We need a vacuum-chamber filler for big bags. Our plants pack fine, airy powders, and on the open fillers the bags come off half slack and leaning. The automation team will build about 20 stations a year, one per packing line, and then keep them running. So I want ordinary spares and everything that wears within reach. Aim for a solid middle-of-the-road price: not the cheapest, no luxury.

Each bag takes 1,000 kg, weighed to within 2 kg. The usual bag has four loops and measures 790 x 1010 x 1150 mm filled; a few customers use bags up to 900 wide. It stands on an 800 x 1200 pallet, 144 high, and has to come out square on it. Our pallet lines run at 595 mm, and the conveyors should take 1,500 kg. Design the chamber for 0.9 bar below atmosphere. Powder arrives from above through a DN100 PN10 flange. An operator hangs the bag by hand, and nobody may be shut in or caught by anything that moves.

Each line has a bay 5.5 m wide and 6 m deep, with nothing allowed above 4 m. The crane there lifts 4 t. You get 380 V three-phase at 32 A, and air at 6 bar. Platforms, stairs and ladders should follow EN ISO 14122.

# The design

**What the vacuum does to the structure**

At 0.9 bar every square metre carries 90 kN. The bag, its pallet and the frame that weighs them need an opening about 1.2 m wide and over 2 m high, so the doors alone see more than 200 kN. This load sizes the shell; the tonne of powder is small beside it.

A round vessel would carry the pressure best. But what must stand inside, a scale frame with bag and supports, measures about 1160 x 1300 mm, so the bore would be 1.7 m and the doors would still need a flat seat on a deep neck. I choose a ribbed box, 1400 wide, 1500 deep and 3000 high, with 12 mm walls in S355. Ribs of 80 x 15 stand outside at 300 pitch. One rib takes 0.09 x 300 = 27 N/mm over 1280 mm, so M = 27 x 1280² / 8 = 5.5 kN m. With 300 mm of wall its section modulus is 34,700 mm³, which gives 159 MPa against a yield of 355. That holds only if the rib keeps its full depth, so the side ribs run through and the upright ribs are short lengths welded in between them.

Tubes of 120 x 80 x 12 frame the doorway. I estimate about 140 MPa in the posts, counting jamb and wall with them. The doorway's corners have R40, and the butt welds lie 200 mm away from the opening's top and bottom edges.

**Doors that need room, and a conveyor that gives it**

A door that slides up would reach 4.8 m, over the 4 m limit. A single swinging leaf would sweep about 1.3 m. Two leaves sweep 728 mm from their hinges, measured at the strip that covers the meeting edge. Even so, a fixed conveyor outside that sweep would leave almost a metre between its last roller and the first one inside. A 1200 mm pallet tips into any gap over 600. So the outer conveyor becomes a shuttle: it stands 830 mm off while the leaves swing, then travels 800 mm to dock 30 mm from the sill.

Each leaf takes 0.09 x 585 x 2140 = 113 kN. Its free edge has no jamb to rest on, so a 20 x 100 stile stands behind the skin there, opposite an 80 mm rib. That edge carries 26 N/mm, or 15 kN m, at about 140 MPa with 150 mm of skin. The leaf bends a rubber lip, then bears on steel strips. A 63 mm cylinder pulls 1,680 N on an 84 mm lever, which is 141 N m on the shut leaf. I estimate that the seals ask for 60.

The shuttle runs on four V-grooved wheels on inverted angles, which guide it and shed powder. Its 63 mm cylinder pulls 1,680 N; 1,740 kg at 2% rolling drag needs 340. A stop at 0.1 m/s brings ½ x 1740 x 0.1² = 9 J, plus 1,870 N x 20 mm = 37 J of push. That is 46 J for a 60 J shock absorber, one for each direction.

Sixteen 50 mm rollers carry the pallet on the shuttle, and eight of 80 mm inside. Both have 0.37 kW brake gearmotors and 10B chain. The shuttle's 58 N m becomes 58 x 12 / 16 = 43 N m at the rollers, or 1,740 N of pull. A 1,500 kg pallet at 5% drag needs 740. The surface speeds are 11.7 and 11.5 m/min, so the pallet crosses with hardly any scrubbing.

**Weighing a bag that is tied to a pipe**

Bed, bag supports and filling head share one welded frame on four 1 t weigh modules. Hanging the bag from a weighed head would be simpler, but the pallet would then have to stay slack under it until the end, and the bag would not settle square. The frame is 1160 wide and passes the 1170 doorway with 5 mm on each side.

A soft sleeve parts the head from the feed pipe. The bag runs 0.1 bar above the chamber, and on a 114 mm pipe that makes 0.01 x 10,260 = 103 N, or 10 kg of false weight. A pressure sensor on the bag therefore corrects the reading.

That same pressure would bulge the bag over its pallet, so four perforated stainless panels box it in. Relief valves open at 0.15 bar, and I size the panels for 0.3. A 60 x 30 x 3 tube every 160 mm then takes 4.8 N/mm over 1200 mm: 0.86 kN m on 7,100 mm³, or 122 MPa against 210 for 304. The side panels set from 800 to 1000 mm apart. Two cam bars ease them off the full bag, by about 17 mm at the front, and let the front panel swing open.

The hooks hang at 2177 mm, too high from the floor, so the operator works from a deck at 1250 through a side door. The head comes down, and he turns it by hand to bring each hook within reach. If a bag misses its pallet, its full weight hangs on the hooks; yoke and spout plate are 20 mm thick for that.

**Air, cables and people**

The chamber holds about 5 m³. A 300 m³/h vane pump alone reaches 0.75 bar of vacuum in 5 / 300 x ln 4 h = 83 s, before leaks. A 5 m² filter ahead of it sees 1 m/min at the pump's flow. Pump, tank and filter stand on a skid behind the chamber, clear of the doors and the operator's deck.

Leads pass the left wall and the roof in potted glands, and hang in free loops to whatever moves. Stop buttons, door switches, a radar in the chamber and a scanner at the sill act on a safety relay, which drops the motors and dumps the air. The vent valve springs open, and a hand valve backs it up.

**Making and keeping twenty a year**

Twenty stations don't pay for moulds or press tools. Nearly everything is laser-cut plate or sawn stock, welded and painted, with bare 304 for the steel that touches the bag. Only the filter's hopper is spun. Bearings, cylinders, rollers, chains and valves are catalogue parts.

The shell is welded and painted first. Weigh modules, weighed frame and head go in through the doorway, then come leaves, track, shuttle, skid, platform and wiring. For service, a 500 x 400 rear hatch opens the pit with load cells and bed drive, the filter lifts out under a lid at 1760 mm, and the motors slide in slots to tension their chains.

**Check against the brief**

- 0.9 bar: to be tested under vacuum. Side ribs and leaf edges hold a single load by the sums above, and the door posts by estimate, but weld toes at the doorway's corners, the door beams' ends and the side door frame will peak higher, so they are ground smooth, and inspected in service. Every bag is a load cycle, too: where upright ribs are welded to a side rib at 159 MPa, class 80 gives 2,000,000 x (80 / 159)³ = 255,000 bags. The buyer must say how many a station fills in its life; before release the peaks need the same sum, and whatever falls short needs more depth or thickness. The laps where the roof's ribs cross are welded shut, because an open lap leaves a rib only half its depth.
- 1,000 kg a bag: met by the scale. Beside bag and pallet its four 1 t modules leave 2,978 kg for the frame, and the whole station without its shell weighs about 2,600. The hanging-bag case is an estimate, to be load-tested.
- 1,500 kg on the conveyors: met by the sums. Half the pallet on one 50 mm roller makes 0.91 kN m on 4,900 mm³, about 185 MPa against 235. Just before the pallet reaches the inner rollers, each rear wheel carries about 580 kg, and one carries 620 if the pallet lies against a guide, which is too much for a 600 kg wheel. The wheels are therefore rated at 800: their two 6301 bearings hold 2 x 4.15 = 8.3 kN at rest, or 846 kg. A 1,000 kg bag stays under 450.
- Within 2 kg: to be tested.
- Bags and pallet: met, with 16 mm between pallet and panels, and 1000 mm of width for the 900 bag. Squareness is to be tested. So is tightness: 1,000 kg in 0.79 x 1.01 x 1.15 = 0.92 m³ asks for 1,090 kg/m³, and each plant has to say whether its powder packs that densely.
- 595 mm line and DN100 PN10 feed: met.
- Bay: met as drawn, at about 4.6 x 5.1 m and under 3.5 m high. The ladder's new deck has still to be fitted in.
- Crane: met by estimate. The station weighs about 5.3 t, so it is lifted in parts; the bare shell is about 2.7 t.
- Supply: met. The pump draws about 15 A and each conveyor 1.1 A, about 18 A of the 32 with the 24 V supply, and all cylinders are sized at 6 bar or less.
- Nobody shut in or caught: provided for at the front and in the chamber, to be validated on the first station. Nothing watches the side door's swing over the deck yet: it needs a sensor, or a button that must be held.
- EN ISO 14122: missed. The rail's top is 1107 mm above the deck where 1100 is asked. A 100 mm toe board stands under it. On the longest bay a post takes 300 N/m x 1.7 m = 510 N, or 565 N m on 3,540 mm³: 160 MPa against 235. The two front corner posts hold less, because each stands on only two walls of its open leg: 300 N/m x 1.04 m x 1.107 m = 345 N m on about 840 mm³ is 410 MPa. Their legs, and the rear left one, which seats its post the same way, need 10 mm cap plates before release. The stair's 47° is too steep for a stair, though its rail runs about 950 above the treads' noses, and the cage ends 440 above the roof. Stair and cage need a new layout before anyone releases them. The roof has no rail at all, and a rail or cage carried 1100 above it would end at 2990 + 1100 = 4090, over the bay's 4 m. Before release the ladder must end lower, on a railed deck whose floor space and reach to the roof's valves have to be worked out.
- Spares: met with catalogue parts. Access is to be tried on the first station, above all at the bed's gearmotor, which sits about 0.7 m in from the rear hatch. How its 18 kg are held and drawn out there has to be worked out before release.
- Price: not costed; quotes for parts and welding are needed first.

One more weak spot: the relief valves can't pass the air of an empty feed line. The feeder must report low level so that the powder valve shuts in time. Its contact plugs into a free input of the valve island and opens at low level; the PLC then shuts the valve, which takes 90° / 45° per second = 2 s. How much powder each feeder has to hold below that level is still to be worked out with its plant. Powder that bridges in the feeder could still empty the line unreported, which is to be tested with the plants' own powders. The side door's sensor or held button, the cap plates under the corner posts, the new layout of stair and cage and the ladder's lower end and railed deck are not in the model yet.

design.py (build123d, millimetres) builds the pieces and their assembly, and ends with product, the parts list, where each made piece names the folder of its shop programs. Part 1 of 6:

FILE: design.py
"""Vacuum-chamber bulk bag filler: chamber with three powered doors, weighed roller bed and mould, shuttle conveyor, platform and vacuum plant."""

import functools
import math

from build123d import *


# ---------------------------------------------------------------- sizes
# The origin is on the floor, in the middle of the door frame's face. Tubes are (width, height, wall) or (diameter, wall).

# Chamber shell
VACUUM_BAR = 0.9
WIDTH, HEIGHT = 1400, 3000
DEPTH = 1500
WALL_T, FRAME_T, FLOOR_T = 12, 20, 15
RIB_H, RIB_T, LAP_PLAY = 80, 15, 1.5
WALL_X, REAR_Y, ROOF_Z = WIDTH / 2 - RIB_H, DEPTH - RIB_H, 2990  # outer faces
INNER_X, CEILING_Z = WALL_X - WALL_T, ROOF_Z - WALL_T
WALL_H, MIDDLE_Y = CEILING_Z - FLOOR_T, REAR_Y / 2
RING_PITCH = 300
RING_Z = [280 + RING_PITCH * k for k in range(9)]
COPE_R = 15  # at each end of a rib that is welded in between the rings
CORNER_LEG = 270  # the rings of ribs are spliced this far from the rear corners, where they bend least
FRAME_TUBE = (80, 120, 12)  # the posts and beams behind the door frame
FRAME_TUBE_Y, RIB_START = FRAME_T + FRAME_TUBE[1] / 2, FRAME_T + FRAME_TUBE[1]
CROSS_RIB_Y = (250, 550, 870, 1170)
FLOOR_RIBS, FLOOR_RIB_PITCH = 4, 260
PIT_HATCH, PIT_HATCH_Z, PIT_HATCH_R, PIT_HATCH_RIM, PIT_COVER_T = (500, 400), 290, 50, 40, 10
SPILL_T, SPILL_L, SPILL_PROFILE = 1.5, 1340, [(-230, 35), (-230, 0), (230, 0), (230, 35)]
ROOF_BEAM_X, VENT_HOLE = 385, 8
HOSE_WAY_X, HOSE_WAY_Y, HOSE_WAY = 280, (135, 710, 1340), (80, 30)
LUG_X, LUG_Y, LUG_W, LUG_H = 680, 385, 150, 155
REAR_LUG_X = 520
DOORWAY_X, DOORWAY_Z = 585, (485, 2625)
DOORWAY_R, HORN = 40, 200  # sill and header carry the round corners, clear of the welds to the jambs
BORDER, SEAL_LAP = 60, 35
STOP_W, STOP_T = 12, 8  # a door bends the lip of its seal, then bears on steel strips
SEAL_FOOT, SEAL_LIP, SEAL_REACH, SEAL_T = 3, 2, 19, 9.5  # the lip stands 12 high when free and is drawn nearly laid down
SEAL_W = BORDER - STOP_W
DISPLAY, DISPLAY_Z, DISPLAY_SCREW_X, DISPLAY_SCREW_Z = (420, 220, 60), 2960, (-110, 110), 3040
GLAND_Y, GLAND_Z = [380 + 50 * k for k in range(8)], 370
SENSOR_X, SENSOR_Y = 150, 400
LEAD_GLANDS, HOSE_GLANDS = [(x, SENSOR_Y) for x in (0, -50, 50)], [(-345 + 45 * k, 1385) for k in range(4)]  # in the roof
EARTH_AT, SKID_EARTH_AT, LUG_T, LUG_END = (-670, 930), (40, 2400), 1, (22, 0, 3.5)
PAD, PAD_HOLES = (130, 70, 12), [(-48, 0), (48, 0)]
SWITCH_X, SWITCH_IN = 150, 60  # the door switches, from the middle and from the face of their doorway

# Doors. In a door's own frame the origin is on its hinge, x runs along the leaf and y toward the chamber.
HINGE_X, HINGE_OUT, SWING = 690, 110, 100
SKIN_T, HEEL, MEETING_GAP = 12, 70, 16
SKIN_Y = HINGE_OUT - STOP_T - SKIN_T
LEAF_W = HINGE_X - HEEL - MEETING_GAP / 2
LEAF_Z, LEAF_H = DOORWAY_Z[0] - SEAL_LAP, DOORWAY_Z[1] - DOORWAY_Z[0] + 2 * SEAL_LAP
LEAF_RIB_X, LEAF_RIB_Z = (145, 435, 635), (530, 1270, 1550, 1830, 2560)
ARM_Z, ARM_T, ARM_EYE, STRAP_Z = (725, 2380), 20, 55, (1000, 2090)
SHAFT_D, SHAFT_Z, LEAD_IN = 40, (565, 2760), 0.5
HUB_D, HUB_BORE, HUB_L, HUB_PIN_D, HUB_PIN_Z, HUB_BOLT_Z, HUB_BOLT_L = 70, 40.6, 100, 12, 32, -25, 25
WELD_PLAY = 0.3  # in a cut eye that is welded to what it sits on
CAM_BUSH_FIT, SPOUT_BUSH_FIT = 0.05, 0.09  # interference of the wrapped bushes
BEARING_H, BEARING_FLANGE, BEARING_BOLTS = 51, 15, 102  # UCF208
SHELF_T, GUSSET = 20, (75, 100, 12)
STILE = (20, 100)
COVER_STRIP = (66, 8)
COVER_SPACER, GAP_SEAL_L, FOAM_SQUEEZE = (20, 8), 20, 2
WINDOW, WINDOW_X, WINDOW_Z = (260, 410), 290, (1005, 2095)
WINDOW_PAD_W, WINDOW_PAD_T, WINDOW_FRAME_W, WINDOW_FRAME_T, WINDOW_SCREWS = 24, 20, 33, 6, (4, 8)
PANE_T, PANE_ROOM, PANE_GASKET_T = 15, 2, 3
SIGN, SIGN_Z = (255, 215, 1), 1690
SIDE_HINGE = (-830, 880)
SIDE_LEAF_W, SIDE_DOORWAY_Z = 500, (1335, 2805)
SIDE_DOORWAY_Y = (SIDE_HINGE[1] - HEEL - SIDE_LEAF_W + SEAL_LAP, SIDE_HINGE[1] - HEEL - SEAL_LAP)
SIDE_DOORWAY = (SIDE_DOORWAY_Y[1] - SIDE_DOORWAY_Y[0], SIDE_DOORWAY_Z[1] - SIDE_DOORWAY_Z[0])
SIDE_Y, SIDE_Z, SIDE_FACE_X = sum(SIDE_DOORWAY_Y) / 2, sum(SIDE_DOORWAY_Z) / 2, SIDE_HINGE[0] + HINGE_OUT
SIDE_LEAF_Z, SIDE_LEAF_H = SIDE_DOORWAY_Z[0] - SEAL_LAP, SIDE_DOORWAY[1] + 2 * SEAL_LAP
SIDE_RIB_X, SIDE_RIB_Z, SIDE_ARM_Z, SIDE_SHAFT_Z = (145, 520), (1820, 2125, 2430), (1510, 2720), (1350, 2920)
UPRIGHT_Y = (SIDE_DOORWAY_Y[0] - RIB_T / 2, SIDE_DOORWAY_Y[1] + RIB_T / 2)
LOW_RING_Z = [z for z in RING_Z if z < SIDE_DOORWAY_Z[0]]  # the rings that pass under the side door

# Air cylinders, ISO 15552
BORE, ROD_D, CAP, CAP_L, BARREL_D, PIN_D = 63, 20, 75, 35, 70, 16
CLEVIS_L, BODY_L, ROD_OUT, FORK_L = 32, 121, 37, 72  # lengths less the stroke
CLEVIS_W, CLEVIS_GAP, CLEVIS_DEPTH, EYE_R, FORK_W, FORK_GAP = 70, 40, 20, 17, 40, 16  # rear clevis MP2, and rod fork
PIN_TO_PIN, NOSE, BOSS_T, CLIP_DOWN = CLEVIS_L + BODY_L + ROD_OUT + FORK_L, (45, 29), 12, 1.62
DOOR_STROKE, CRANK_R, CRANK_T = 200, 125, 15
RESERVE = 8  # the stroke that is left when a door is shut, so that the cylinder presses it on its seal
SHUT_L = PIN_TO_PIN + DOOR_STROKE + RESERVE
CRANK_ANGLE, CYLINDER_ANGLE, CYLINDER_Z = -50, -8, 2740
SIDE_CRANK_ANGLE, SIDE_CYLINDER_ANGLE, SIDE_CYLINDER_Z = -30, 3, 2900

# Conveyors. Chains and sprockets are ISO 606 10B-1.
ROLLER_TOP, WEB_X, GUIDE_X, CONVEYOR_L = 595, 495, 440, 1280
CHAIN_PITCH, CHAIN_ROLLER_D, CHAIN_H, CHAIN_W, TOOTH_W = 15.875, 10.16, 14, 17, 9
CHAIN_X, NECK_D = (481, 456), 42
SHUTTLE_Y, TRAVEL = -1470, 800
HANDOVER = MIDDLE_Y - SHUTTLE_Y - TRAVEL
SHUTTLE_ROLLERS, SHUTTLE_ROLLER_D, SHUTTLE_PITCH, SHUTTLE_TEETH, SHUTTLE_CHANNEL = 16, 50, 5 * CHAIN_PITCH, 12, (90, 45, 6)
BED_ROLLERS, BED_ROLLER_D, BED_PITCH, BED_TEETH, BED_CHANNEL = 8, 80, 10 * CHAIN_PITCH, 14, (100, 40, 6)
SHUTTLE_AXLE_Z, BED_AXLE_Z = ROLLER_TOP - SHUTTLE_ROLLER_D / 2, ROLLER_TOP - BED_ROLLER_D / 2
SHUTTLE_BASE_Z, BED_BASE_Z = SHUTTLE_AXLE_Z - SHUTTLE_CHANNEL[0] / 2, BED_AXLE_Z - BED_CHANNEL[0] / 2
AXLE_D = 20
GUIDE_T, GUIDE_PROFILE, GUIDE_SLOT, GUIDE_SLOT_Y = 4, [(45, 73), (2, 73), (2, 2), (95, 2)], (150, 18), 550
GUIDE_STRIP, GUIDE_STRIP_UP, PALLET_STOP_X, PALLET_STOP_TOP = (25, 200, 10), 60, 350, 700  # width, taper and thickness
CASE_T, CASE_X, CASE_PLAY, LIP_H = 2, GUIDE_X + 3, 2, 40  # the case round the chains
GUIDE_BOLT_X, GUIDE_BOLT_Y, PHOTOCELL_Y, PHOTOCELL_UP, PHOTOCELL_L = 522, (-555, -185, 185, 555), 460, 40, 24
DRIVE_TEETH, MOTOR_DROP, MOTOR_X, MOTOR_BOLTS, MOTOR_PLATE = 16, 134, 425, 92, (220, 210, 10)
MOTOR_BAR_L, TAKE_UP, GUARD_T, GUARD_W, MOTOR_EARTH_AT = 1040, 10, 2, 60, (92, -50)
CAR_TUBE, GAUGE, WHEELBASE, CAR_Y = (60, 60, 4), 1000, 1060, -1450
CAR_LEG_Z, CAR_BAR_Z = 115, 205
MOTOR_BAR_Y, GUARD_X, GUARD_EAR = (MOTOR_PLATE[0] + CAR_TUBE[0]) / 2, MOTOR_X + MOTOR_PLATE[2] + GUARD_W / 2, MOTOR_DROP - CAR_TUBE[1] - GUARD_T / 2
GUARD_PROFILE = [(-160, GUARD_EAR), (-107, GUARD_EAR), (-65, -78), (65, -78), (107, GUARD_EAR), (160, GUARD_EAR)]
SKIRT_T, SKIRT_H, SKIRT_BACK, SKIRT_FLANGE, SKIRT_SCREW_Z = 2, 210, 6, 36, (-70, 70)
SKIRT_Z = SHUTTLE_BASE_Z - 2 - SKIRT_H / 2
WHEEL_D, WHEEL_ROOT_D, WHEEL_W, CHEEK_T, CHEEK_GAP = 70, 50, 28, 8, 32
TRACK, TRACK_Y, SLEEPER, SLEEPER_Y = (50, 50, 5), (-2085, -5), (150, 50, 5), (-1985, -1050, -100)
TRACK_BASE_W, ANCHOR_PLATE, ANCHOR_HOLE, ANCHOR_IN = 80, (120, 70, 10), 11, 17  # for M10 floor anchors
TRACK_TOP = SLEEPER[2] + (TRACK[0] + TRACK[2]) * math.sin(math.radians(45))
WHEEL_Z = TRACK_TOP + WHEEL_ROOT_D / 2
END_STOP = (100, 80, 6)
TOW_Y, TOW_Z, TOW_LUG_L, TOW_PLATE_W, TOW_PLATE_T = -1980, 130, 70, 70, 12
TOW_STROKE = TRAVEL  # each shock absorber is set to come home at the end of the stroke, where the cylinder's lock drops in
COUPLER_END = -TOW_Y - TOW_LUG_L - TOW_STROKE
STAND_Y, STAND_W, STAND_T, TIE_RODS = -TOW_LUG_L - CLEVIS_L - BODY_L - TOW_STROKE, 110, 15, 56.5
BUFFER_X, BUFFER_L = 30, 130

# Scale
CELL_X, CELL_Y, CELL_R, CELL_H, CELL_PLATE, CELL_BOLT, CELL_PILOT = 330, 476, 28, 90, (170, 60, 12), 68, 20
PEDESTAL_TUBE, PEDESTAL_CAP_T = (100, 100, 5), 15
SCALE_POST, SCALE_POST_X, SCALE_TOP, POST_TIE = (40, 80, 5), 560, 2400, (40, 15)
SCALE_Z = BED_BASE_Z - CAR_TUBE[1]
CELL_Z = SCALE_Z - PEDESTAL_CAP_T - CELL_H
SCALE_X, SCALE_END = SCALE_POST_X + SCALE_POST[0] / 2, CELL_Y + SCALE_POST[1] / 2  # outer faces of the posts
PALLET, BULK_BAG = (800, 1200, 144), (790, 1010, 1150)  # ISO 6780

# Mould. Each side is clamped to a wing that is hinged at the rear; a cam bar at the front holds the wing shut on dead centre.
# The right cam bar is also the hinge of the gate, and the left one carries the claws that lock it.
RELIEF_BAR, PROOF_BAR = 0.15, 0.3  # in the bag, over the chamber's pressure
MOULD_X, MOULD_TRAVEL, MOULD_SHEET, MOULD_Z = 400, 100, (860, 1200, 3), 775
MOULD_TUBE, MOULD_TUBES, MOULD_PITCH, MOULD_BAR, END_BAR = (60, 30, 3), 6, 160, (80, 20), (80, 18)
CLAMP_IN, CLAMP_Y, SLIDE_T, WING_X, WING_PIN_X = 60, 360, 12, (435, 515), 480
CAM_X, GATE_Y, LATCH_Y, CAM_D, THROW, CAM_WEB, CAM_PLAY = 552, 145, 125, 40, 20, (50, 20), 2
JOURNAL_D, CAM_PIN_D, CAM_BUSH, BRACKET_T, TURNER_HOLES = 20, 6, (23, 30, 1.5), 20, [(-60, -22), (-60, 22)]
GATE_BOLT_D, GATE_NECK, CLAW_REACH, CLAW_T, CLAW_IN, CAM_TURN = 20, 40, 29, 20, 15, 90
CLAW_R = CAM_X - MOULD_X - MOULD_TRAVEL  # the open claws stand clear of the widest bag's way
WING_SHIM_T = 2  # picked at assembly to take up the rolled plates' tolerance
WING_PIN_GRIP = MOULD_BAR[1] + SLIDE_T + WING_SHIM_T
MOULD_END, MOULD_TOP = SCALE_END - MOULD_SHEET[2], MOULD_Z + MOULD_SHEET[1]
WING_PIN_Y, WING_Z = MIDDLE_Y + SCALE_END + END_BAR[0] / 2, (MOULD_Z - MOULD_BAR[1] - SLIDE_T, MOULD_TOP + MOULD_BAR[1])
CAM_Z = (WING_Z[0] - CAM_PLAY, WING_Z[1] + SLIDE_T + CAM_PLAY)
BRACKET_Z = (CAM_Z[0] - CAM_WEB[1] - CAM_BUSH[2] - BRACKET_T, CAM_Z[1] + CAM_WEB[1] + CAM_PLAY)

# Filling head. Spout and hooks slide and turn on a fixed neck: two cylinders lift them, and the operator turns each hook to his door.
LIFT, HEAD_TURN, LIFT_Y, LIFT_BORE, LIFT_CAP, LIFT_SCREWS, LIFT_NOSE, LIFT_L = (-50, 150), 90, 170, 50, 65, 46.5, 40, 386
HOOK_X, HOOK_Y, HOOK_D, HOOK_L, HOOK_WAIST, HOOK_BODY, HOOK_SCREW_IN = 295, 350, 25, 80, (20, 20, 10), (200, 70, 70), (25, 175)
SPOUT, SPOUT_L, SPOUT_Z, SPOUT_PLATE, BOOT_Z, BOOT_BULGE, BOOT_GRIP = (273, 3), 210, 2232, (320, 100, 20), 2090, 22, 0.5
SPOUT_PAD, HEAD_BEAM_X, BEAM_END_T, HEAD_PLATE, NIPPLE_L, NIPPLE_UP = (300, 50, 15), 130, 10, (320, 430, 12), 15, 33
SLEEVE_BORE, SLEEVE_D, SHOULDER_D, SHOULDER_H, SLEEVE_PITCH, SLEEVE_NUT = 120, 130, 140, 50.5, 2, (155, 21)
YOKE_T, THRUST_T, END_PLAY, WIPER_H, PORT_R, PEG_R, PEG, DETENT_ANGLE = 20, 2, 0.5, 16, 102, 140, (16, 35), -45
YOKE_D, YOKE_ARM, YOKE_BLEND, LIFT_STUD = 190, 60, 30, 43
HEAD_EARTH_AT, SPOUT_EARTH_AT = (-60, -190), (-20, -260)
YOKE_Z = SPOUT_Z + SHOULDER_H + THRUST_T + END_PLAY
SLEEVE_H, HEAD_Z = YOKE_Z + YOKE_T + THRUST_T + SLEEVE_NUT[1] - SPOUT_Z, YOKE_Z + YOKE_T + LIFT[1] + ROD_OUT
HOOK_Z, TOP_BAR_Z = SPOUT_Z - SPOUT_PLATE[2] - HOOK_BODY[2] / 2, SCALE_TOP - CAR_TUBE[1] / 2
NECK_Z, FEED_BOTTOM, SLEEVE_L, BOOT_L, CLIP_IN, CUFF_T, CUFF_SQUEEZED = (2130, 2550), 2620, 150, 120, 9, 4, 3.25

# Vacuum plant. Flanges are EN 1092-1 DN100 PN10.
PIPE, NOZZLE_L, ELBOW_R = (114.3, 4), 80, 152
PIPE_BORE = PIPE[0] - 2 * PIPE[1]
FLANGE_D, FLANGE_T, FLANGE_PCD, FLANGE_BOLTS, VALVE_L = 220, 20, 180, 8, 52
SUCTION_X, SUCTION_Y, STUB_L, VENT_Z, HAND_VENT_Z, PLANT_Y = 120, 1020, 40, 2230, 1330, 2600
FILTER_X, FILTER_D, FILTER_H, FILTER_T, FILTER_TOP_D = 280, 508, 700, 5, 550
FILTER_LID_D, LID_BORE, LID_PCD, LID_BOLTS, LID_Z, SILENCER = 356, 294, 325, 4, 1760, (130, 160)
BAG_X, FILTER_BAG, PULSE_OFF, RECEIVER, RECEIVER_Z = 370, (260, 210, 650), 90, (140, 360), 1200
BLOW_TUBE, BLOW_LEG, BLOW_R = (25, 2), 80, 60
HOPPER_H, HOPPER_T, HOPPER_FOOT, HOPPER_R, DUST_POT_L = 340, 3, 70, 15, 200
TANK_X, TANK_D, TANK_T, END_T, GASKET_T, GASKET_FREE = 1780, 610, 5, 15, 2, 2.5
HOSE_RUN, HOSE_R, HOSE_LAP = 1150, 400, 50
VALVE_UP = NOZZLE_L + FLANGE_T + VALVE_L / 2
HOSE_DROP = ROOF_Z + 2 * VALVE_UP + ELBOW_R - LID_Z - NOZZLE_L + HOSE_LAP
FILTER_TOP = LID_Z - 2 * END_T - GASKET_T
FILTER_Z = FILTER_TOP - END_T - FILTER_H
SKID, SKID_X, RUNNER_Y, RUNNER_OUT = (2080, 700, 10), 1040, 295, 80
SKID_Z = ANCHOR_PLATE[2] + CAR_TUBE[1] + SKID[2]
PUMP_UP, PUMP_MOUNT, PUMP_FEET = 230, (50, 30), [(x, y) for x in (-850, -150) for y in (-175, 175)]
PUMP_X, PUMP_Z = TANK_X - ELBOW_R - 2 * NOZZLE_L - HOSE_LAP - FLANGE_T - GASKET_T, SKID_Z + PUMP_MOUNT[1] + PUMP_UP
TANK_Z = PUMP_Z + ELBOW_R + NOZZLE_L

# Platform, stair and railings
DECK_X, DECK_Y, DECK_Z, DECK_T = (-2460, -1150), (-850, 1270), 1250, 4
DECK_W, DECK_L = DECK_X[1] - DECK_X[0], DECK_Y[1] - DECK_Y[0]
DECK_MID = (sum(DECK_X) / 2, sum(DECK_Y) / 2)
LEG_TUBE, BEAM_TUBE, BRACE_TUBE = (80, 80, 4), (50, 100, 3), (40, 60, 3)
LEG_Z, LEG_PLATE_T, BRACE_Z = 100, 20, 160
BEAM_Z = DECK_Z - DECK_T - BEAM_TUBE[1] / 2
JOIST_Y, BRIDGE_Y, BRIDGE_L = (-560, 75, 660), (75, 660, 1245), 440
RAIL_TUBE, BAR_TUBE, BALUSTER_TUBE, POST_CAP_T = (40, 40, 2), (30, 30, 2), (25, 25, 2), 3
RAILING_H, BAR_Z, TOE_BOARD = 1110, (1400, 1870), (5, 100)
POST_LEFT, POST_STAIR, POST_RIGHT, POST_BRIDGE = -2440, -2080, -1170, -740
POST_FRONT, POST_RETURN, POST_REAR = -830, 70, 1250
POST_MIDDLE = (POST_FRONT + POST_REAR) / 2
POSTS = [(POST_LEFT, POST_FRONT), (POST_LEFT, POST_MIDDLE), (POST_LEFT, POST_REAR), (POST_BRIDGE, POST_REAR),
         (POST_STAIR, POST_FRONT), (POST_RIGHT, POST_FRONT), (POST_RIGHT, POST_RETURN), (POST_BRIDGE, POST_RETURN)]
STAIR_ANGLE, TREADS, STRINGER_TUBE, HANGER, STAIR_FOOT = 47, 5, (40, 120, 3), (90, 245, 8), (70, 240, 6)
RISE, SLOPE = DECK_Z / (TREADS + 1), math.radians(STAIR_ANGLE)
HANGER_OUT, HANGER_HOLE = 20, (-25, -62)
STAIR_Y, STAIR_POST_Y = DECK_Y[0] - HANGER[2], -2040
STAIR_RUN = DECK_Y[0] - STAIR_POST_Y - RAIL_TUBE[0] / 2
STAIR_RAILING_H, STAIR_POST_H = 950, 950
TREAD_T, TREAD_PROFILE = 3, [(1.5, -48), (1.5, -1.5), (148.5, -1.5), (148.5, -48)]
TREAD_L, TREAD_SLOT, TREAD_PITCH = POST_RIGHT - POST_STAIR - STRINGER_TUBE[0], (22, 11), 30
TRAY_Y, TRAY_T, TRAY_PROFILE = -340, 2, [(-59, 70), (-59, 1), (59, 1), (59, 70)]
TRAY_Z, TRAY_FRONT = BEAM_Z - BEAM_TUBE[1] / 2 - TRAY_PROFILE[0][1], TRAY_Y + TRAY_PROFILE[0][0] - TRAY_T / 2
TRAY_W = 2 * (TRAY_Y - TRAY_FRONT)
PERFORATION_D, PERFORATION_PITCH, PERFORATIONS, PERFORATION_UP = 8, 30, 25, (22, 48)
BRANCH_X, BRANCH_L, BRIDGE_TRAY_L, TRAY_WINDOW, TRAY_WINDOW_UP, CABLE_UP = -1290, 1030, 380, (112, 44), 34, 20
INLET_X, JUNCTION_X, BOX_Z, BOX_EARS = -2330, -1335, 1105, (-68, 68)
JUNCTION, JUNCTION_DROP, JUNCTION_POSTS = (120, 64, 40), 22, (108, 52)
BOARD, BOARD_HOLES, BOARD_UP, TERMINAL_X = (96, 36, 1.6), [(-40, -12), (0, -12), (40, -12)], 8, (-34, -17, 0, 17, 34)

# Fences, ladder and cable duct
FENCE_H, FENCE_Z = 580, ANCHOR_PLATE[2]
LEFT_FENCE_X, LEFT_FENCE_Y, RIGHT_FENCE_X, RIGHT_FENCE_Y = -705, (-1640, -900), 1250, (-1320, 610)
LADDER_X, LADDER_Y, LADDER_W, LADDER_H, LADDER_STILE = 840, 1080, 510, 3430, (60, 10)
RUNG_D, RUNG_Z, LADDER_LUG_Z = 25, [ROOF_Z - 280 * k for k in range(11)], [RING_Z[k] - (RIB_T + LADDER_STILE[0]) / 2 for k in (1, -1)]
HOOP_BAR, HOOP_LEG, HOOP_Z, CAGE_STRAP = (5, 30), 500, [1555 + 465 * k for k in range(5)], (40, 5)
HOOP_R = (LADDER_W + HOOP_BAR[0]) / 2
DUCT_TUBE, DUCT_X, DUCT_Y, DUCT_RUN, DUCT_HOLE_Y, DUCT_HOLE_Z = (60, 60, 2), -705, 1620, 320, 11, (TRAY_Z + CABLE_UP, 950)
DUCT_Z, DUCT_STAY = ROOF_Z + DUCT_TUBE[1] / 2, (30, 10)

# Console. Its profile is the middle of the sheet, from the foot of the back.
CONSOLE_T, CONSOLE_W, CONSOLE_BASE_T = 2, 680, 3
CONSOLE_AT = (-2400, -465, DECK_Z + CONSOLE_BASE_T + CONSOLE_T / 2)
CONSOLE_D, CONSOLE_H, CONSOLE_TOP, DESK_D, DESK_Z = 345, 1055, 145, 515, (675, 760)
HOOD_PROFILE = [(-1, CONSOLE_H), (CONSOLE_TOP, CONSOLE_H), (CONSOLE_D, DESK_Z[1]), (DESK_D, DESK_Z[1]), (DESK_D, DESK_Z[0] - 1)]
FRONT_PROFILE = [(CONSOLE_D, -1), (CONSOLE_D, DESK_Z[0]), (DESK_D - 1, DESK_Z[0])]
HATCH, HATCH_Z, HATCH_LAP = (560, 560), 340, 28
FAN_CUT, FAN_DEPTH, FAN_AT, EXIT_AT, COVER_FOAM = 125, 55, (-160, -170), (160, 170), 3
BACKPLATE_PROFILE = [(1, -290), (24, -290), (24, 290), (1, 290)]
DIN_Z, DIN_L, DIN_SCREW = (190, 370, 540), 520, 245
CONSOLE_BOLTS = [(x, y) for x in (70, 290) for y in (-250, 250)]
CABLE_HOLE, CABLE_HOLE_X = (110, 94), 190
DECK_HOLE_X = CONSOLE_AT[0] + CABLE_HOLE_X
STUD_Y, STUD_Z, TRAY_STUD = 245, 110, (DECK_HOLE_X + 70, 50)  # earth studs
SCREEN, GAUGE_CUT, SCREEN_Y, GAUGE_Y = (260, 190), (92, 45), -80, 200
BUTTON_HOLE, STOP_Y, BUTTON_Y, ISOLATOR_Y = 22.5, -250, (-150, -75, 0, 75, 150), 250
PANEL_DEPTH, LANE_Z, RISER_Y = 40, (70, 295, 448, 650), 250

# Cables and hoses
BEND_RADII, HOSE_D, LEAD_D, LANE_PITCH = 4, 6, 4, 24
DROP_X, DROP_Z, TRAIL_Z, MAINS_D, CELL_LEAD_D = -750, (950, 500), 245, 14, 6
# Lanes in the trays: shuttle motor, inside stop buttons, bed motor, earth, pump, valve island;
# and over them the safety controller's own leads to dump valve, door switches and scanner.
TRAY_LANES, LANE_D = (-36, -26, -18, -10, 0, 11, 22, 34, 40, -8, -36), (10, 6, 6, 6, 10, 5, 11, 8, 6, 6, 6)
LOWER_LANES, TIER_UP, LANE_ENTRY_X, MAINS_ENTRY = 8, 11, (-30, -14), (40, -25)
EARTH_D, EARTH_ENTRY_Y, BUNDLE_D = 5, 30, 10  # a bundle is two hoses and a switch lead in one sleeve
ENTRY_HOLES = [(MAINS_D, MAINS_ENTRY), (EARTH_D, (0, EARTH_ENTRY_Y)), (CELL_LEAD_D, (0, -20)),
               *[(d, (LANE_ENTRY_X[k >= LOWER_LANES], y)) for k, (d, y) in enumerate(zip(LANE_D, TRAY_LANES))]]

S235, S355, DC01, STAINLESS = "mild steel S235", "structural steel S355", "steel DC01", "stainless steel 304"
EPDM, SPONGE = "rubber EPDM", "foam"  # the foam is soft closed-cell EPDM
BLUE, ORANGE, WHITE, GREY, BLACK = "#0f4cc0 paint", "#f9a008 paint", "#f2f2f2 paint", "#d3dade paint", "#24262a paint"
RIGHT, LEFT, BACK, FRONT, UP, DOWN = (1, 0, 0), (-1, 0, 0), (0, 1, 0), (0, -1, 0), (0, 0, 1), (0, 0, -1)
ON_BASE, UNDER = (Align.CENTER, Align.CENTER, Align.MIN), (Align.CENTER, Align.CENTER, Align.MAX)


# ---------------------------------------------------------------- the list of pieces, and the stock forms
PIECES = {}


def listed(function, entry):
    """Enters a piece in PIECES under its function's name, and builds it once."""
    name = function.__name__.removeprefix("make_").replace("_", " ").capitalize()
    PIECES[name] = entry

    @functools.cache
    @functools.wraps(function)
    def build():
        part = function()
        part.label = name
        return part
    return build


def made(material, finish, **more):
    return lambda function: listed(function, {"folder": function.__name__.removeprefix("make_"), "material": material, "finish": finish, **more})


def bought(name, finish="zinc steel", **more):
    return lambda function: listed(function, {"bought": name, "finish": finish, **more})


def thread(d, pitch, start, end, male=False):
    return {"male": male, "d": d, "pitch": pitch, "from": list(start), "to": list(end)}


def corners(width, height):
    return [(x * width / 2, y * height / 2) for x in (-1, 1) for y in (-1, 1)]


def bolt_circle(d, count):
    """Holes that straddle the centre lines."""
    return [(d / 2 * math.cos((k + 0.5) * math.tau / count), d / 2 * math.sin((k + 0.5) * math.tau / count)) for k in range(count)]


def polar(radius, angle):
    return radius * math.cos(math.radians(angle)), radius * math.sin(math.radians(angle))


def row(count, pitch):
    return [(k - (count - 1) / 2) * pitch for k in range(count)]


def between(start, end, count):
    return [start + (end - start) * (k + 1) / (count + 1) for k in range(count)]


def plate(along_x, along_y, thickness, holes=(), cuts=()):
    """A plate about z = 0. A side is a length about the origin, or (from, to). holes: (d, points); cuts: (width, height, points)."""
    (x0, x1), (y0, y1) = (side if isinstance(side, tuple) else (-side / 2, side / 2) for side in (along_x, along_y))
    with BuildPart() as piece:
        with BuildSketch():
            with Locations((x0, y0)):
                Rectangle(x1 - x0, y1 - y0, align=Align.MIN)
            for d, points in holes:
                with Locations(*points):
                    Circle(d / 2, mode=Mode.SUBTRACT)
            for width, height, points in cuts:
                with Locations(*points):
                    Rectangle(width, height, mode=Mode.SUBTRACT)
        extrude(amount=thickness / 2, both=True)
    return piece.part


def disc(d, thickness, holes):
    with BuildPart() as piece:
        Cylinder(d / 2, thickness)
        for size, points in holes:
            with Locations(*points):
                Hole(size / 2)
    return piece.part


def rib(length, root=(), crest=(), cuts=()):
    """A rib that stands on y = 0, half-lapped from its root or from its crest where others cross it."""
    laps = [(x, 0) for x in root] + [(x, RIB_H) for x in crest]
    return plate((0, length), (0, RIB_H), RIB_T, cuts=[(RIB_T + LAP_PLAY, RIB_H, laps), *cuts] if laps else ())


def tube(section, length, start=0, end=0, holes=()):
    """Rectangular tube along z; start and end tilt the cuts about x. holes: (d, point, way, depth)."""
    width, height, wall = section
    with BuildPart() as piece:
        with BuildSketch(Plane.XY.offset(-height)):
            RectangleRounded(width, height, 1.5 * wall)
            RectangleRounded(width - 2 * wall, height - 2 * wall, wall / 2, mode=Mode.SUBTRACT)
        extrude(amount=length + 2 * height)
        split(bisect_by=Plane(Rot(start, 0, 0)), keep=Keep.TOP)
        split(bisect_by=Plane(Pos(0, 0, length) * Rot(end, 0, 0)), keep=Keep.BOTTOM)
        for d, point, way, depth in holes:
            with Locations(Plane(point, z_dir=way)):
                Cylinder(d / 2, depth, align=ON_BASE, mode=Mode.SUBTRACT)
    return piece.part


def pipe(section, length):
    with BuildPart() as piece:
        Cylinder(section[0] / 2, length, align=ON_BASE)
        Hole(section[0] / 2 - section[1])
    return piece.part


def flat_bar(section, length):
    with BuildPart() as piece:
        Box(*section, length, align=ON_BASE)
    return piece.part


def round_bar(d, length):
    with BuildPart() as piece:
        Cylinder(d / 2, length, align=ON_BASE)
    return piece.part


def folded(profile, thickness, length, holes=(), cuts=()):
    """Sheet folded along z about a middle line, with an inside radius of one thickness. holes: (d, places); cuts: (width, height, places)."""
    with BuildPart() as piece:
        with BuildSketch():
            with BuildLine():
                FilletPolyline(*profile, radius=1.5 * thickness)
            trace(line_width=thickness)
        extrude(amount=length / 2, both=True)
        for d, places in holes:
            with Locations(*places):
                Cylinder(d / 2, 3 * thickness, mode=Mode.SUBTRACT)
        for width, height, places in cuts:
            with Locations(*places):
                Box(width, height, 3 * thickness, mode=Mode.SUBTRACT)
    return piece.part


def revolved(*outline):
    """A body of revolution about z, from (radius, z) points."""
    with BuildPart() as piece:
        with BuildSketch(Plane.XZ):
            Polygon(*outline, align=None)
        revolve(axis=Axis.Z)
    return piece.part


# ---------------------------------------------------------------- places
def lay(origin, x_way, y_way):
    return Plane(origin, x_way, Vector(x_way).cross(Vector(y_way))).location


def aim(origin, z_way):
    return Plane(origin, z_dir=z_way).location


def spot(place, x=0, y=0, z=0):
    return (place * Pos(x, y, z)).position


def across(vector):
    return Vector(-vector.X, vector.Y, vector.Z)


def turned_over(places):
    """Places on the left, then those of the same flat pieces turned over on the right."""
    return [*places, *(lay(across(p.origin), across(p.x_dir), across(p.y_dir)) for p in map(Plane, places))]


def both_sides(places):
    """Places on the left, then those of the same bars or round pieces on the right."""
    return [*places, *(lay(across(p.origin), across(p.x_dir), -across(p.y_dir)) for p in map(Plane, places))]


def cylinder_place(door, crank_angle, cylinder_angle, z):
    """A shut door's cylinder: the origin on its rear pin, x toward the crank, y toward the chamber."""
    pin = door * Pos(*polar(CRANK_R, crank_angle), z)
    return pin * Rot(0, 0, cylinder_angle) * Pos(SHUT_L, 0, 0) * Rot(0, 180, 0)


LEFT_DOOR, SIDE_DOOR = Pos(-HINGE_X, -HINGE_OUT, 0), Pos(*SIDE_HINGE, 0) * Rot(0, 0, -90)
DOOR_CYLINDERS = [*turned_over([cylinder_place(LEFT_DOOR, CRANK_ANGLE, CYLINDER_ANGLE, CYLINDER_Z)]),
                  cylinder_place(SIDE_DOOR, SIDE_CRANK_ANGLE, SIDE_CYLINDER_ANGLE, SIDE_CYLINDER_Z)]
WINDOW_HOLES = [(x, y) for i, x in enumerate(row(WINDOW_SCREWS[0], (WINDOW[0] - WINDOW_PAD_W) / (WINDOW_SCREWS[0] - 1)))
                for j, y in enumerate(row(WINDOW_SCREWS[1], (WINDOW[1] - WINDOW_PAD_W) / (WINDOW_SCREWS[1] - 1)))
                if i in (0, WINDOW_SCREWS[0] - 1) or j in (0, WINDOW_SCREWS[1] - 1)]
HATCH_HOLES = [(x, y) for x in row(2, HATCH[0] + HATCH_LAP) for y in row(3, HATCH[1] / 2)]


def on_slope(y):
    """A place on the console's sloping face, in the console's own frame, whose z points to the front."""
    top, foot = Vector(HOOD_PROFILE[1]), Vector(HOOD_PROFILE[2])
    return lay((top + foot) / 2 - Vector(0, 0, y), DOWN, (top - foot).normalized()) * Pos(0, 0, CONSOLE_T / 2)


def on_desk(y):
    return aim(((CONSOLE_D + DESK_D) / 2, DESK_Z[1] + CONSOLE_T / 2, -y), BACK)


def on_hatch(x=0, y=0):
    return lay((CONSOLE_D + CONSOLE_T / 2, HATCH_Z + y, -x), DOWN, BACK)


# ---------------------------------------------------------------- chamber shell
@made(S355, BLUE)
def make_floor_plate():
    anchors = [(x, MIDDLE_Y + y) for x, y in corners(WIDTH - 70, 940)]  # for M20 floor anchors
    return plate(WIDTH, (0, DEPTH), FLOOR_T, holes=[(22, anchors), (6, [EARTH_AT])])


def door_frame(bottom, top):
    with BuildPart() as piece:
        with BuildSketch():
            with Locations((0, bottom)):
                Rectangle(WIDTH, top - bottom, align=ON_BASE[1:])
            with Locations((0, sum(DOORWAY_Z) / 2)):
                RectangleRounded(2 * DOORWAY_X, DOORWAY_Z[1] - DOORWAY_Z[0], DOORWAY_R, mode=Mode.SUBTRACT)
        extrude(amount=FRAME_T / 2, both=True)
    return piece.part


@made(S355, BLUE)
def make_sill():
    return door_frame(FLOOR_T, DOORWAY_Z[0] + HORN)


@made(S355, BLUE)
def make_jamb():
    return plate((0, WIDTH / 2 - DOORWAY_X), (HORN, DOORWAY_Z[1] - DOORWAY_Z[0] - HORN), FRAME_T)


@made(S355, BLUE)
def make_header():
    return door_frame(DOORWAY_Z[1] - HORN, HEIGHT)


@made(S355, BLUE)
def make_door_post():
    return tube(FRAME_TUBE, WALL_H, holes=[(VENT_HOLE, (0, FRAME_TUBE[1] / 2, 100), FRONT, FRAME_TUBE[2])])


@made(S355, BLUE)
def make_door_beam():
    width, depth, wall = FRAME_TUBE
    switches = [(6, (width / 2, SWITCH_IN - FRAME_TUBE_Y, INNER_X + x + ear), LEFT, wall) for x in (-SWITCH_X, SWITCH_X) for ear, _ in PAD_HOLES]
    return tube(FRAME_TUBE, 2 * INNER_X, holes=[(VENT_HOLE, (0, depth / 2, 300), FRONT, wall), *switches])


@made(S355, BLUE)
def make_right_wall():
    return plate((FRAME_T, REAR_Y), (FLOOR_T, CEILING_Z), WALL_T)


@made(S355, BLUE)
def make_left_wall():
    glands = [(y, GLAND_Z) for y in GLAND_Y]  # M20 x 1.5
    return plate((FRAME_T, REAR_Y), (FLOOR_T, CEILING_Z), WALL_T, holes=[(20, glands)], cuts=[(*SIDE_DOORWAY, [(SIDE_Y, SIDE_Z)])])


@made(S355, BLUE)
def make_rear_wall():
    with BuildPart() as piece:
        add(plate(2 * INNER_X, (FLOOR_T, CEILING_Z), WALL_T, holes=[(PIPE_BORE, [(0, VENT_Z), (0, HAND_VENT_Z)])]))
        with BuildSketch():
            with Locations((0, PIT_HATCH_Z)):
                RectangleRounded(*PIT_HATCH, PIT_HATCH_R)
        extrude(amount=WALL_T, both=True, mode=Mode.SUBTRACT)
    return piece.part


PIT_HATCH_HOLES = corners(PIT_HATCH[0] + PIT_HATCH_RIM, 0.6 * PIT_HATCH[1]) + corners(0.6 * PIT_HATCH[0], PIT_HATCH[1] + PIT_HATCH_RIM)


def hatch_plate(thickness, hole, ring=True):
    """The hatch in the rear wall, through which the pit is cleaned and the load cells and the bed's drive are reached."""
    with BuildPart() as piece:
        with BuildSketch():
            RectangleRounded(*[side + 2 * PIT_HATCH_RIM for side in PIT_HATCH], PIT_HATCH_R + PIT_HATCH_RIM)
            if ring:
                RectangleRounded(*PIT_HATCH, PIT_HATCH_R, mode=Mode.SUBTRACT)
            with Locations(*PIT_HATCH_HOLES):
                Circle(hole / 2, mode=Mode.SUBTRACT)
        extrude(amount=thickness / 2, both=True)
    return piece.part


@made(S355, BLUE)
def make_hatch_pad():
    return hatch_plate(FRAME_T, 10)


@made(EPDM, "black rubber")
def make_hatch_gasket():
    return hatch_plate(GASKET_FREE, 12)


@made(S355, BLUE)
def make_hatch_cover():
    return hatch_plate(PIT_COVER_T, 12, ring=False)


@made(S355, BLUE)
def make_hatch_rib():
    return rib(RING_Z[1] - RIB_T / 2 - FLOOR_T)


@made(STAINLESS, "stainless steel")
def make_spill_tray():
    return folded(SPILL_PROFILE, SPILL_T, SPILL_L)


@made(S355, BLUE)
def make_roof():
    ports, sensors = [(0, MIDDLE_Y), (SUCTION_X, SUCTION_Y)], [(-SENSOR_X, SENSOR_Y), (SENSOR_X, SENSOR_Y), *LEAD_GLANDS, *HOSE_GLANDS]  # M20 x 1.5
    return plate(WIDTH, (FRAME_T, DEPTH), WALL_T, holes=[(PIPE_BORE, ports), (20, sensors)])


@made(S355, BLUE)
def make_side_rib():
    """Keeps its full depth from the door post to the corner rib; the upright ribs end on its faces."""
    return rib(REAR_Y - CORNER_LEG - RIB_START)


@made(S355, BLUE)
def make_short_side_rib():
    return rib(REAR_Y - CORNER_LEG - SIDE_DOORWAY_Y[1] - RIB_T)


@made(S355, BLUE)
def make_rear_rib():
    return rib(2 * (WALL_X - CORNER_LEG))


@made(S355, BLUE)
def make_corner_rib():
    """Goes round a rear corner in one piece, and clears the walls' seam."""
    side = (-CORNER_LEG, RIB_H)
    return plate(side, side, RIB_T, holes=[(2 * RIB_T, [(0, 0)])], cuts=[(2 * CORNER_LEG, 2 * CORNER_LEG, [(-CORNER_LEG, -CORNER_LEG)])])


def bay_rib(length):
    """A rib that stands on y = 0 and fills one bay of a wall; its copes clear the seams in the bay's corners."""
    return plate((0, length), (0, RIB_H), RIB_T, holes=[(2 * COPE_R, [(0, 0), (length, 0)])])


@made(S355, BLUE)
def make_upright_rib():
    return bay_rib(RING_PITCH - RIB_T)


@made(S355, BLUE)
def make_bottom_upright_rib():
    return bay_rib(RING_Z[0] - RIB_T / 2 - FLOOR_T)


@made(S355, BLUE)
def make_top_upright_rib():
    return bay_rib(CEILING_Z - RING_Z[-1] - RIB_T / 2)


@made(S355, BLUE)
def make_cross_rib():
    return rib(2 * INNER_X)


@made(S355, BLUE)
def make_roof_rib():
    hose_ways = (HOSE_WAY[0], 2 * HOSE_WAY[1], [(WALL_X - HOSE_WAY_X, 0), (WALL_X + HOSE_WAY_X, 0)])
    return rib(2 * WALL_X, crest=[WALL_X - ROOF_BEAM_X, WALL_X + ROOF_BEAM_X], cuts=[hose_ways])


@made(S355, BLUE)
def make_roof_beam():
    hose_ways = (HOSE_WAY[0], 2 * HOSE_WAY[1], [(y - FRAME_T, 0) for y in HOSE_WAY_Y])
    return rib(DEPTH - FRAME_T, root=[y - FRAME_T for y in CROSS_RIB_Y], cuts=[hose_ways])

@made(S235, BLUE)
def make_lifting_lug():
    with BuildPart() as piece:
        with BuildSketch():
            Rectangle(LUG_W, LUG_H - LUG_W / 2, align=ON_BASE[1:])
            with Locations((0, LUG_H - LUG_W / 2)):
                Circle(LUG_W / 2)
                Circle(25, mode=Mode.SUBTRACT)
        extrude(amount=FRAME_T / 2, both=True)
    return piece.part


@made(S355, BLUE)
def make_neck_side():
    return bay_rib(CEILING_Z - LOW_RING_Z[-1] - RIB_T / 2)


@made(S355, BLUE)
def make_neck_end():
    return rib(SIDE_DOORWAY[0])


@made(S355, BLUE)
def make_side_frame():
    hinge_edge = SIDE_HINGE[1] - SIDE_Y + WIDTH / 2 - HINGE_X
    return plate((-SIDE_DOORWAY[0] / 2 - BORDER, hinge_edge), SIDE_DOORWAY[1] + 2 * BORDER, FRAME_T, cuts=[(*SIDE_DOORWAY, [(0, 0)])])


@made(S235, BLUE)
def make_bearing_shelf():
    edge, half = HINGE_X - WIDTH / 2, 72
    with BuildPart() as piece:
        with BuildSketch() as outline:
            Polygon((-half, -half), (half, -half), (half, half - 4), (35, HINGE_OUT - 20), (35, HINGE_OUT), (edge, HINGE_OUT),
                    (edge, HINGE_OUT + FRAME_T), (edge - 25, HINGE_OUT + FRAME_T), (-half, half), align=None)
            fillet(outline.vertices().group_by(Axis.Y)[0], 20)
        extrude(amount=SHELF_T / 2, both=True)
        Hole(SHAFT_D / 2 + 3)
        with Locations(*corners(BEARING_BOLTS, BEARING_BOLTS)):
            Hole(14 / 2)
    return piece.part


@made(S235, BLUE)
def make_gusset():
    width, height, thickness = GUSSET
    with BuildPart() as piece:
        with BuildSketch():
            Polygon((0, 0), (width, 0), (width, 12), (12, height), (0, height), align=None)
        extrude(amount=thickness / 2, both=True)
    return piece.part


def cylinder_lug(along_x, along_y, pins):
    """A plate with an eye for each cylinder's rear clevis."""
    with BuildPart() as piece:
        add(plate(along_x, along_y, CRANK_T))
        with Locations(*pins):
            Cylinder(EYE_R + 1, CRANK_T)
            Hole(PIN_D / 2)
    return piece.part


@made(S235, BLUE)
def make_lug_boss():
    return disc(2 * EYE_R - 4, BOSS_T, [(PIN_D, [(0, 0)])])


@made(S235, BLUE)
def make_cylinder_bracket():
    x, y, _ = spot(DOOR_CYLINDERS[1])
    return cylinder_lug(2 * round(x + 10), (round(y - 24), 0), [(-x, y), (x, y)])


@made(S235, BLUE)
def make_side_cylinder_bracket():
    return cylinder_lug((-24, -WALL_X - spot(DOOR_CYLINDERS[2]).X), (-70, 10), [(0, 0)])


@made(S235, BLUE)
def make_display_lug():
    return plate(300, (0, 65), 10, holes=[(9, [(x, DISPLAY_SCREW_Z - HEIGHT) for x in DISPLAY_SCREW_X])])


@made(S235, BLUE)
def make_mounting_pad():
    return plate(*PAD, holes=[(6, PAD_HOLES)])


def lip_seal(width, length, mitre=45):
    """A flat foot and a thin lip that leans outward, so that the air outside presses it on the door; the length is that of the inner edge."""
    with BuildPart() as piece:
        with BuildSketch():
            Polygon((0, 0), (width, 0), (width, SEAL_FOOT), (3 * SEAL_LIP, SEAL_FOOT), (SEAL_REACH, SEAL_T - SEAL_LIP), (SEAL_REACH, SEAL_T), (0, SEAL_FOOT), align=None)
        extrude(amount=length / 2 + width, both=True)
        for end in (-1, 1):
            split(bisect_by=Plane(Pos(0, 0, end * length / 2) * Rot(0, -end * mitre, 0)), keep=Keep.TOP if end < 0 else Keep.BOTTOM)
    return piece.part


def seal_strip(width, length):
    return bought(f"EPDM lip seal profile {width:g} x 12, 45 Shore A, closing force 0.02 N/mm, cut to {length:g}", "#8ea6c8 rubber", material=EPDM, grams=round((width + 10) * length / 280))


@seal_strip(SEAL_W, DOORWAY_Z[1] - DOORWAY_Z[0] + 2 * BORDER)
def make_jamb_seal():
    return lip_seal(SEAL_W, DOORWAY_Z[1] - DOORWAY_Z[0] + 2 * STOP_W)


@seal_strip(SEAL_W, 2 * (DOORWAY_X + BORDER))
def make_header_seal():
    return lip_seal(SEAL_W, 2 * (DOORWAY_X + STOP_W))


@seal_strip(SEAL_W, SIDE_DOORWAY[1] + 2 * BORDER)
def make_side_jamb_seal():
    return lip_seal(SEAL_W, SIDE_DOORWAY[1] + 2 * STOP_W)


@seal_strip(SEAL_W, SIDE_DOORWAY[0] + 2 * BORDER)
def make_side_header_seal():
    return lip_seal(SEAL_W, SIDE_DOORWAY[0] + 2 * STOP_W)


@made(S235, BLUE)
def make_jamb_stop():
    return flat_bar((STOP_W, STOP_T), DOORWAY_Z[1] - DOORWAY_Z[0])


@made(S235, BLUE)
def make_header_stop():
    return flat_bar((STOP_W, STOP_T), 2 * (DOORWAY_X + STOP_W))


@made(S235, BLUE)
def make_side_jamb_stop():
    return flat_bar((STOP_W, STOP_T), SIDE_DOORWAY[1])


@made(S235, BLUE)
def make_side_header_stop():
    return flat_bar((STOP_W, STOP_T), SIDE_DOORWAY[0] + 2 * STOP_W)


# ---------------------------------------------------------------- doors
@made(S355, BLUE)
def make_leaf_skin():
    sight = [side - 2 * WINDOW_FRAME_W for side in WINDOW]
    return plate((0, LEAF_W), (0, LEAF_H), SKIN_T, cuts=[(*sight, [(WINDOW_X - HEEL, z - LEAF_Z) for z in WINDOW_Z])])


@made(S355, BLUE)
def make_leaf_edge_rib():
    return plate((0, LEAF_H), (0, RIB_H), RIB_T, cuts=[(ARM_T + LAP_PLAY, RIB_H, [(z - LEAF_Z, RIB_H) for z in ARM_Z])])


@made(S355, BLUE)
def make_leaf_middle_rib():
    return rib(LEAF_H, crest=[z - LEAF_Z for z in LEAF_RIB_Z], cuts=[(ARM_T + LAP_PLAY, RIB_H, [(z - LEAF_Z, RIB_H) for z in ARM_Z])])


@made(S355, BLUE)
def make_leaf_cross_rib():
    outer, middle, inner = LEAF_RIB_X
    return rib(inner - outer - RIB_T, root=[middle - outer - RIB_T / 2])


def hinge_arm(ribs):
    """Reaches from its eye on the hinge across all upright ribs of a door."""
    tip = ribs[-1] + 14
    with BuildPart() as piece:
        with BuildSketch():
            Polygon((0, -45), (tip, -5), (tip, SKIN_Y), (HEEL + 10, SKIN_Y), (0, 40), align=None)
            Circle(ARM_EYE)
            Circle((HUB_D + WELD_PLAY) / 2, mode=Mode.SUBTRACT)
            with Locations(*[(x, SKIN_Y) for x in ribs]):
                Rectangle(RIB_T + LAP_PLAY, RIB_H, mode=Mode.SUBTRACT)
            with Locations((tip, SKIN_Y)):
                Rectangle(RIB_T, RIB_H, mode=Mode.SUBTRACT)
        extrude(amount=ARM_T / 2, both=True)
    return piece.part


@made(S355, BLUE)
def make_leaf_arm():
    return hinge_arm(LEAF_RIB_X)


@made(S355, BLUE)
def make_leaf_strap():
    return plate((0, LEAF_RIB_X[0] + RIB_T / 2 - HUB_D / 2), HUB_L, 2 * (SKIN_Y - RIB_H))


@made(S355, BLUE)
def make_leaf_stile():
    return flat_bar(STILE, DOORWAY_Z[1] - DOORWAY_Z[0] - 30)


@made(S355, BLUE)
def make_cover_strip():
    return flat_bar(COVER_STRIP, LEAF_H)


@made(S355, BLUE)
def make_cover_spacer():
    return flat_bar(COVER_SPACER, LEAF_H)


@seal_strip((COVER_STRIP[0] - MEETING_GAP) / 2, LEAF_H - 2 * GAP_SEAL_L)
def make_meeting_seal():
    return lip_seal((COVER_STRIP[0] - MEETING_GAP) / 2, LEAF_H - 2 * GAP_SEAL_L, mitre=0)


@made(SPONGE, "#8ea6c8 rubber")
def make_gap_seal():
    """Shuts each end of the gap between the leaves and of the meeting seal; its taper leads it past the other leaf's edge."""
    lap, width, foot, depth = (COVER_STRIP[0] + MEETING_GAP) / 2, MEETING_GAP + FOAM_SQUEEZE, COVER_SPACER[1] + FOAM_SQUEEZE, SKIN_T + COVER_SPACER[1]
    with BuildPart() as piece:
        with BuildSketch():
            Polygon((0, 0), (lap, 0), (lap, foot), (width, foot), (width, depth - SKIN_T / 2), (MEETING_GAP, depth), (0, depth), align=None)
        extrude(amount=GAP_SEAL_L / 2, both=True)
    return piece.part


@made(S355, BLUE)
def make_side_door_skin():
    return plate((0, SIDE_LEAF_W), (0, SIDE_LEAF_H), SKIN_T)


@made(S355, BLUE)
def make_side_door_rib():
    return plate((0, SIDE_LEAF_H), (0, RIB_H), RIB_T, cuts=[(ARM_T + LAP_PLAY, RIB_H, [(z - SIDE_LEAF_Z, RIB_H) for z in SIDE_ARM_Z])])


@made(S355, BLUE)
def make_side_door_cross_rib():
    return rib(SIDE_RIB_X[1] - SIDE_RIB_X[0] - RIB_T)


@made(S355, BLUE)
def make_side_door_arm():
    return hinge_arm(SIDE_RIB_X)


@made(S355, BLUE)
def make_hub():
    with BuildPart() as piece:
        Cylinder(HUB_D / 2, HUB_L)
        Hole(HUB_BORE / 2)
        chamfer(piece.edges().filter_by(GeomType.CIRCLE), LEAD_IN)
        with Locations(aim((0, 0, HUB_PIN_Z), FRONT)):
            Hole(HUB_PIN_D / 2)
        with Locations(aim((0, 0, HUB_BOLT_Z), LEFT)):
            Cylinder(10 / 2, HUB_D, align=ON_BASE, mode=Mode.SUBTRACT)
    return piece.part


def hinge_shaft(span, hubs):
    """Bright bar h9. Its pin holes are drilled through the hubs once the door hangs; here each piece has its own"""
    with BuildPart() as piece:
        Cylinder(SHAFT_D / 2, span[1] - span[0], align=ON_BASE)
        chamfer(piece.edges().filter_by(GeomType.CIRCLE), LEAD_IN)
        with Locations(*[aim((0, 0, z + HUB_PIN_Z - span[0]), FRONT) for z in hubs]):
            Hole(HUB_PIN_D / 2)
    return piece.part


@made(S355, BLUE)
def make_hinge_shaft():
    return hinge_shaft(SHAFT_Z, ARM_Z + STRAP_Z)


@made(S355, BLUE)
def make_side_hinge_shaft():
    return hinge_shaft(SIDE_SHAFT_Z, SIDE_ARM_Z)


@made(S355, BLUE)
def make_crank():
    with BuildPart() as piece:
        with BuildSketch():
            Circle(HUB_D / 2 + 2)
            SlotCenterPoint((CRANK_R / 2, 0), (CRANK_R, 0), 38)
        extrude(amount=CRANK_T / 2, both=True)
        Hole((SHAFT_D + WELD_PLAY) / 2)
        with Locations((CRANK_R, 0)):
            Hole(PIN_D / 2)
    return piece.part


def window_ring(outside, inside, thickness, holes=()):
    """A frame whose edges lie so far in from the window's outline."""
    return plate(WINDOW[0] - 2 * outside, WINDOW[1] - 2 * outside, thickness, holes, [(WINDOW[0] - 2 * inside, WINDOW[1] - 2 * inside, [(0, 0)])])


@made(S355, BLUE)
def make_window_pad():
    return window_ring(0, WINDOW_PAD_W, WINDOW_PAD_T, [(8, WINDOW_HOLES)])


@made(S235, ORANGE)
def make_window_frame():
    return window_ring(0, WINDOW_FRAME_W, WINDOW_FRAME_T, [(9, WINDOW_HOLES)])


@made(EPDM, "black rubber")
def make_window_gasket():
    return window_ring(WINDOW_PAD_W + 0.5, WINDOW_FRAME_W + 1, PANE_GASKET_T)  # squeezed to 2.5


@bought("toughened glass 208 x 358 x 15, grey tinted", "#161a1e plastic", material="glass", grams=2790)
def make_window_pane():
    return plate(*[side - 2 * (WINDOW_PAD_W + PANE_ROOM) for side in WINDOW], PANE_T)


@bought("endless glazing band 14 x 2", "black rubber", material=EPDM, grams=40)
def make_pane_band():
    return window_ring(WINDOW_PAD_W, WINDOW_PAD_W + PANE_ROOM, WINDOW_PAD_T - 2 * PANE_GASKET_T)


@made("aluminium 5052-H32", "#b8081e paint")
def make_warning_plate():
    return plate(*SIGN)


FLANGE_BEARING = "flange ball bearing unit UCF208, bore 40"


@bought(FLANGE_BEARING, "#26324a paint", material="cast iron", grams=1500)
def make_bearing_housing():
    with BuildPart() as piece:
        with BuildSketch():
            RectangleRounded(130, 130, 14)
        extrude(amount=BEARING_FLANGE)
        Cylinder(52, 36, align=ON_BASE)
        chamfer(piece.edges().group_by(Axis.Z)[-1], 6)
        with Locations(aim((-50, 0, 22), LEFT)):  # grease nipple
            Cylinder(5, 7, align=ON_BASE)
            Cylinder(3.2, 15, align=ON_BASE)
        Hole(32)
        with Locations((0, 0, 21)):
            Cylinder(35, 18, mode=Mode.SUBTRACT)  # ball track
        with Locations(*corners(BEARING_BOLTS, BEARING_BOLTS)):
            Hole(16 / 2)
    return piece.part


SET_SCREWS = [Rot(0, 0, turn) * aim((0, -SHAFT_D / 2 - 8, BEARING_H - 8), FRONT) for turn in (-45, 45)]


@bought(FLANGE_BEARING, "steel", material="bearing steel 100Cr6", grams=450, threads=[thread(8, 1.25, spot(at), spot(at, z=-8)) for at in SET_SCREWS])
def make_bearing_inner_ring():
    with BuildPart() as piece:
        with Locations((0, 0, 2)):
            Cylinder(SHAFT_D / 2 + 8, BEARING_H - 2, align=ON_BASE)
        with Locations((0, 0, 21)):
            Cylinder(34.97, 17.96)  # balls and cage
        Hole(SHAFT_D / 2)
        with Locations(*SET_SCREWS):
            Hole(8 / 2, 12)
    return piece.part


# ---------------------------------------------------------------- air cylinders: the origin on the rear pin, the rod along x
PORT_D, PORT_PITCH, PORT_DEPTH, THROTTLE_L, REED = 16.7, 1.34, 10, 26, (28, 12, 12)  # ports G3/8
PORT_Y = CAP / 2 + THROTTLE_L


def reed_switches(stroke):
    return [Pos(x, TIE_RODS / 2 + 4, -TIE_RODS / 2 - 2) for x in (CLEVIS_L + 60, CLEVIS_L + BODY_L + stroke - 60)]


def ports(stroke):
    return CLEVIS_L + CAP_L / 2, CLEVIS_L + BODY_L + stroke - CAP_L / 2


def port_threads(stroke):
    return [thread(PORT_D, PORT_PITCH, (x, CAP / 2, 0), (x, CAP / 2 - PORT_DEPTH, 0)) for x in ports(stroke)]
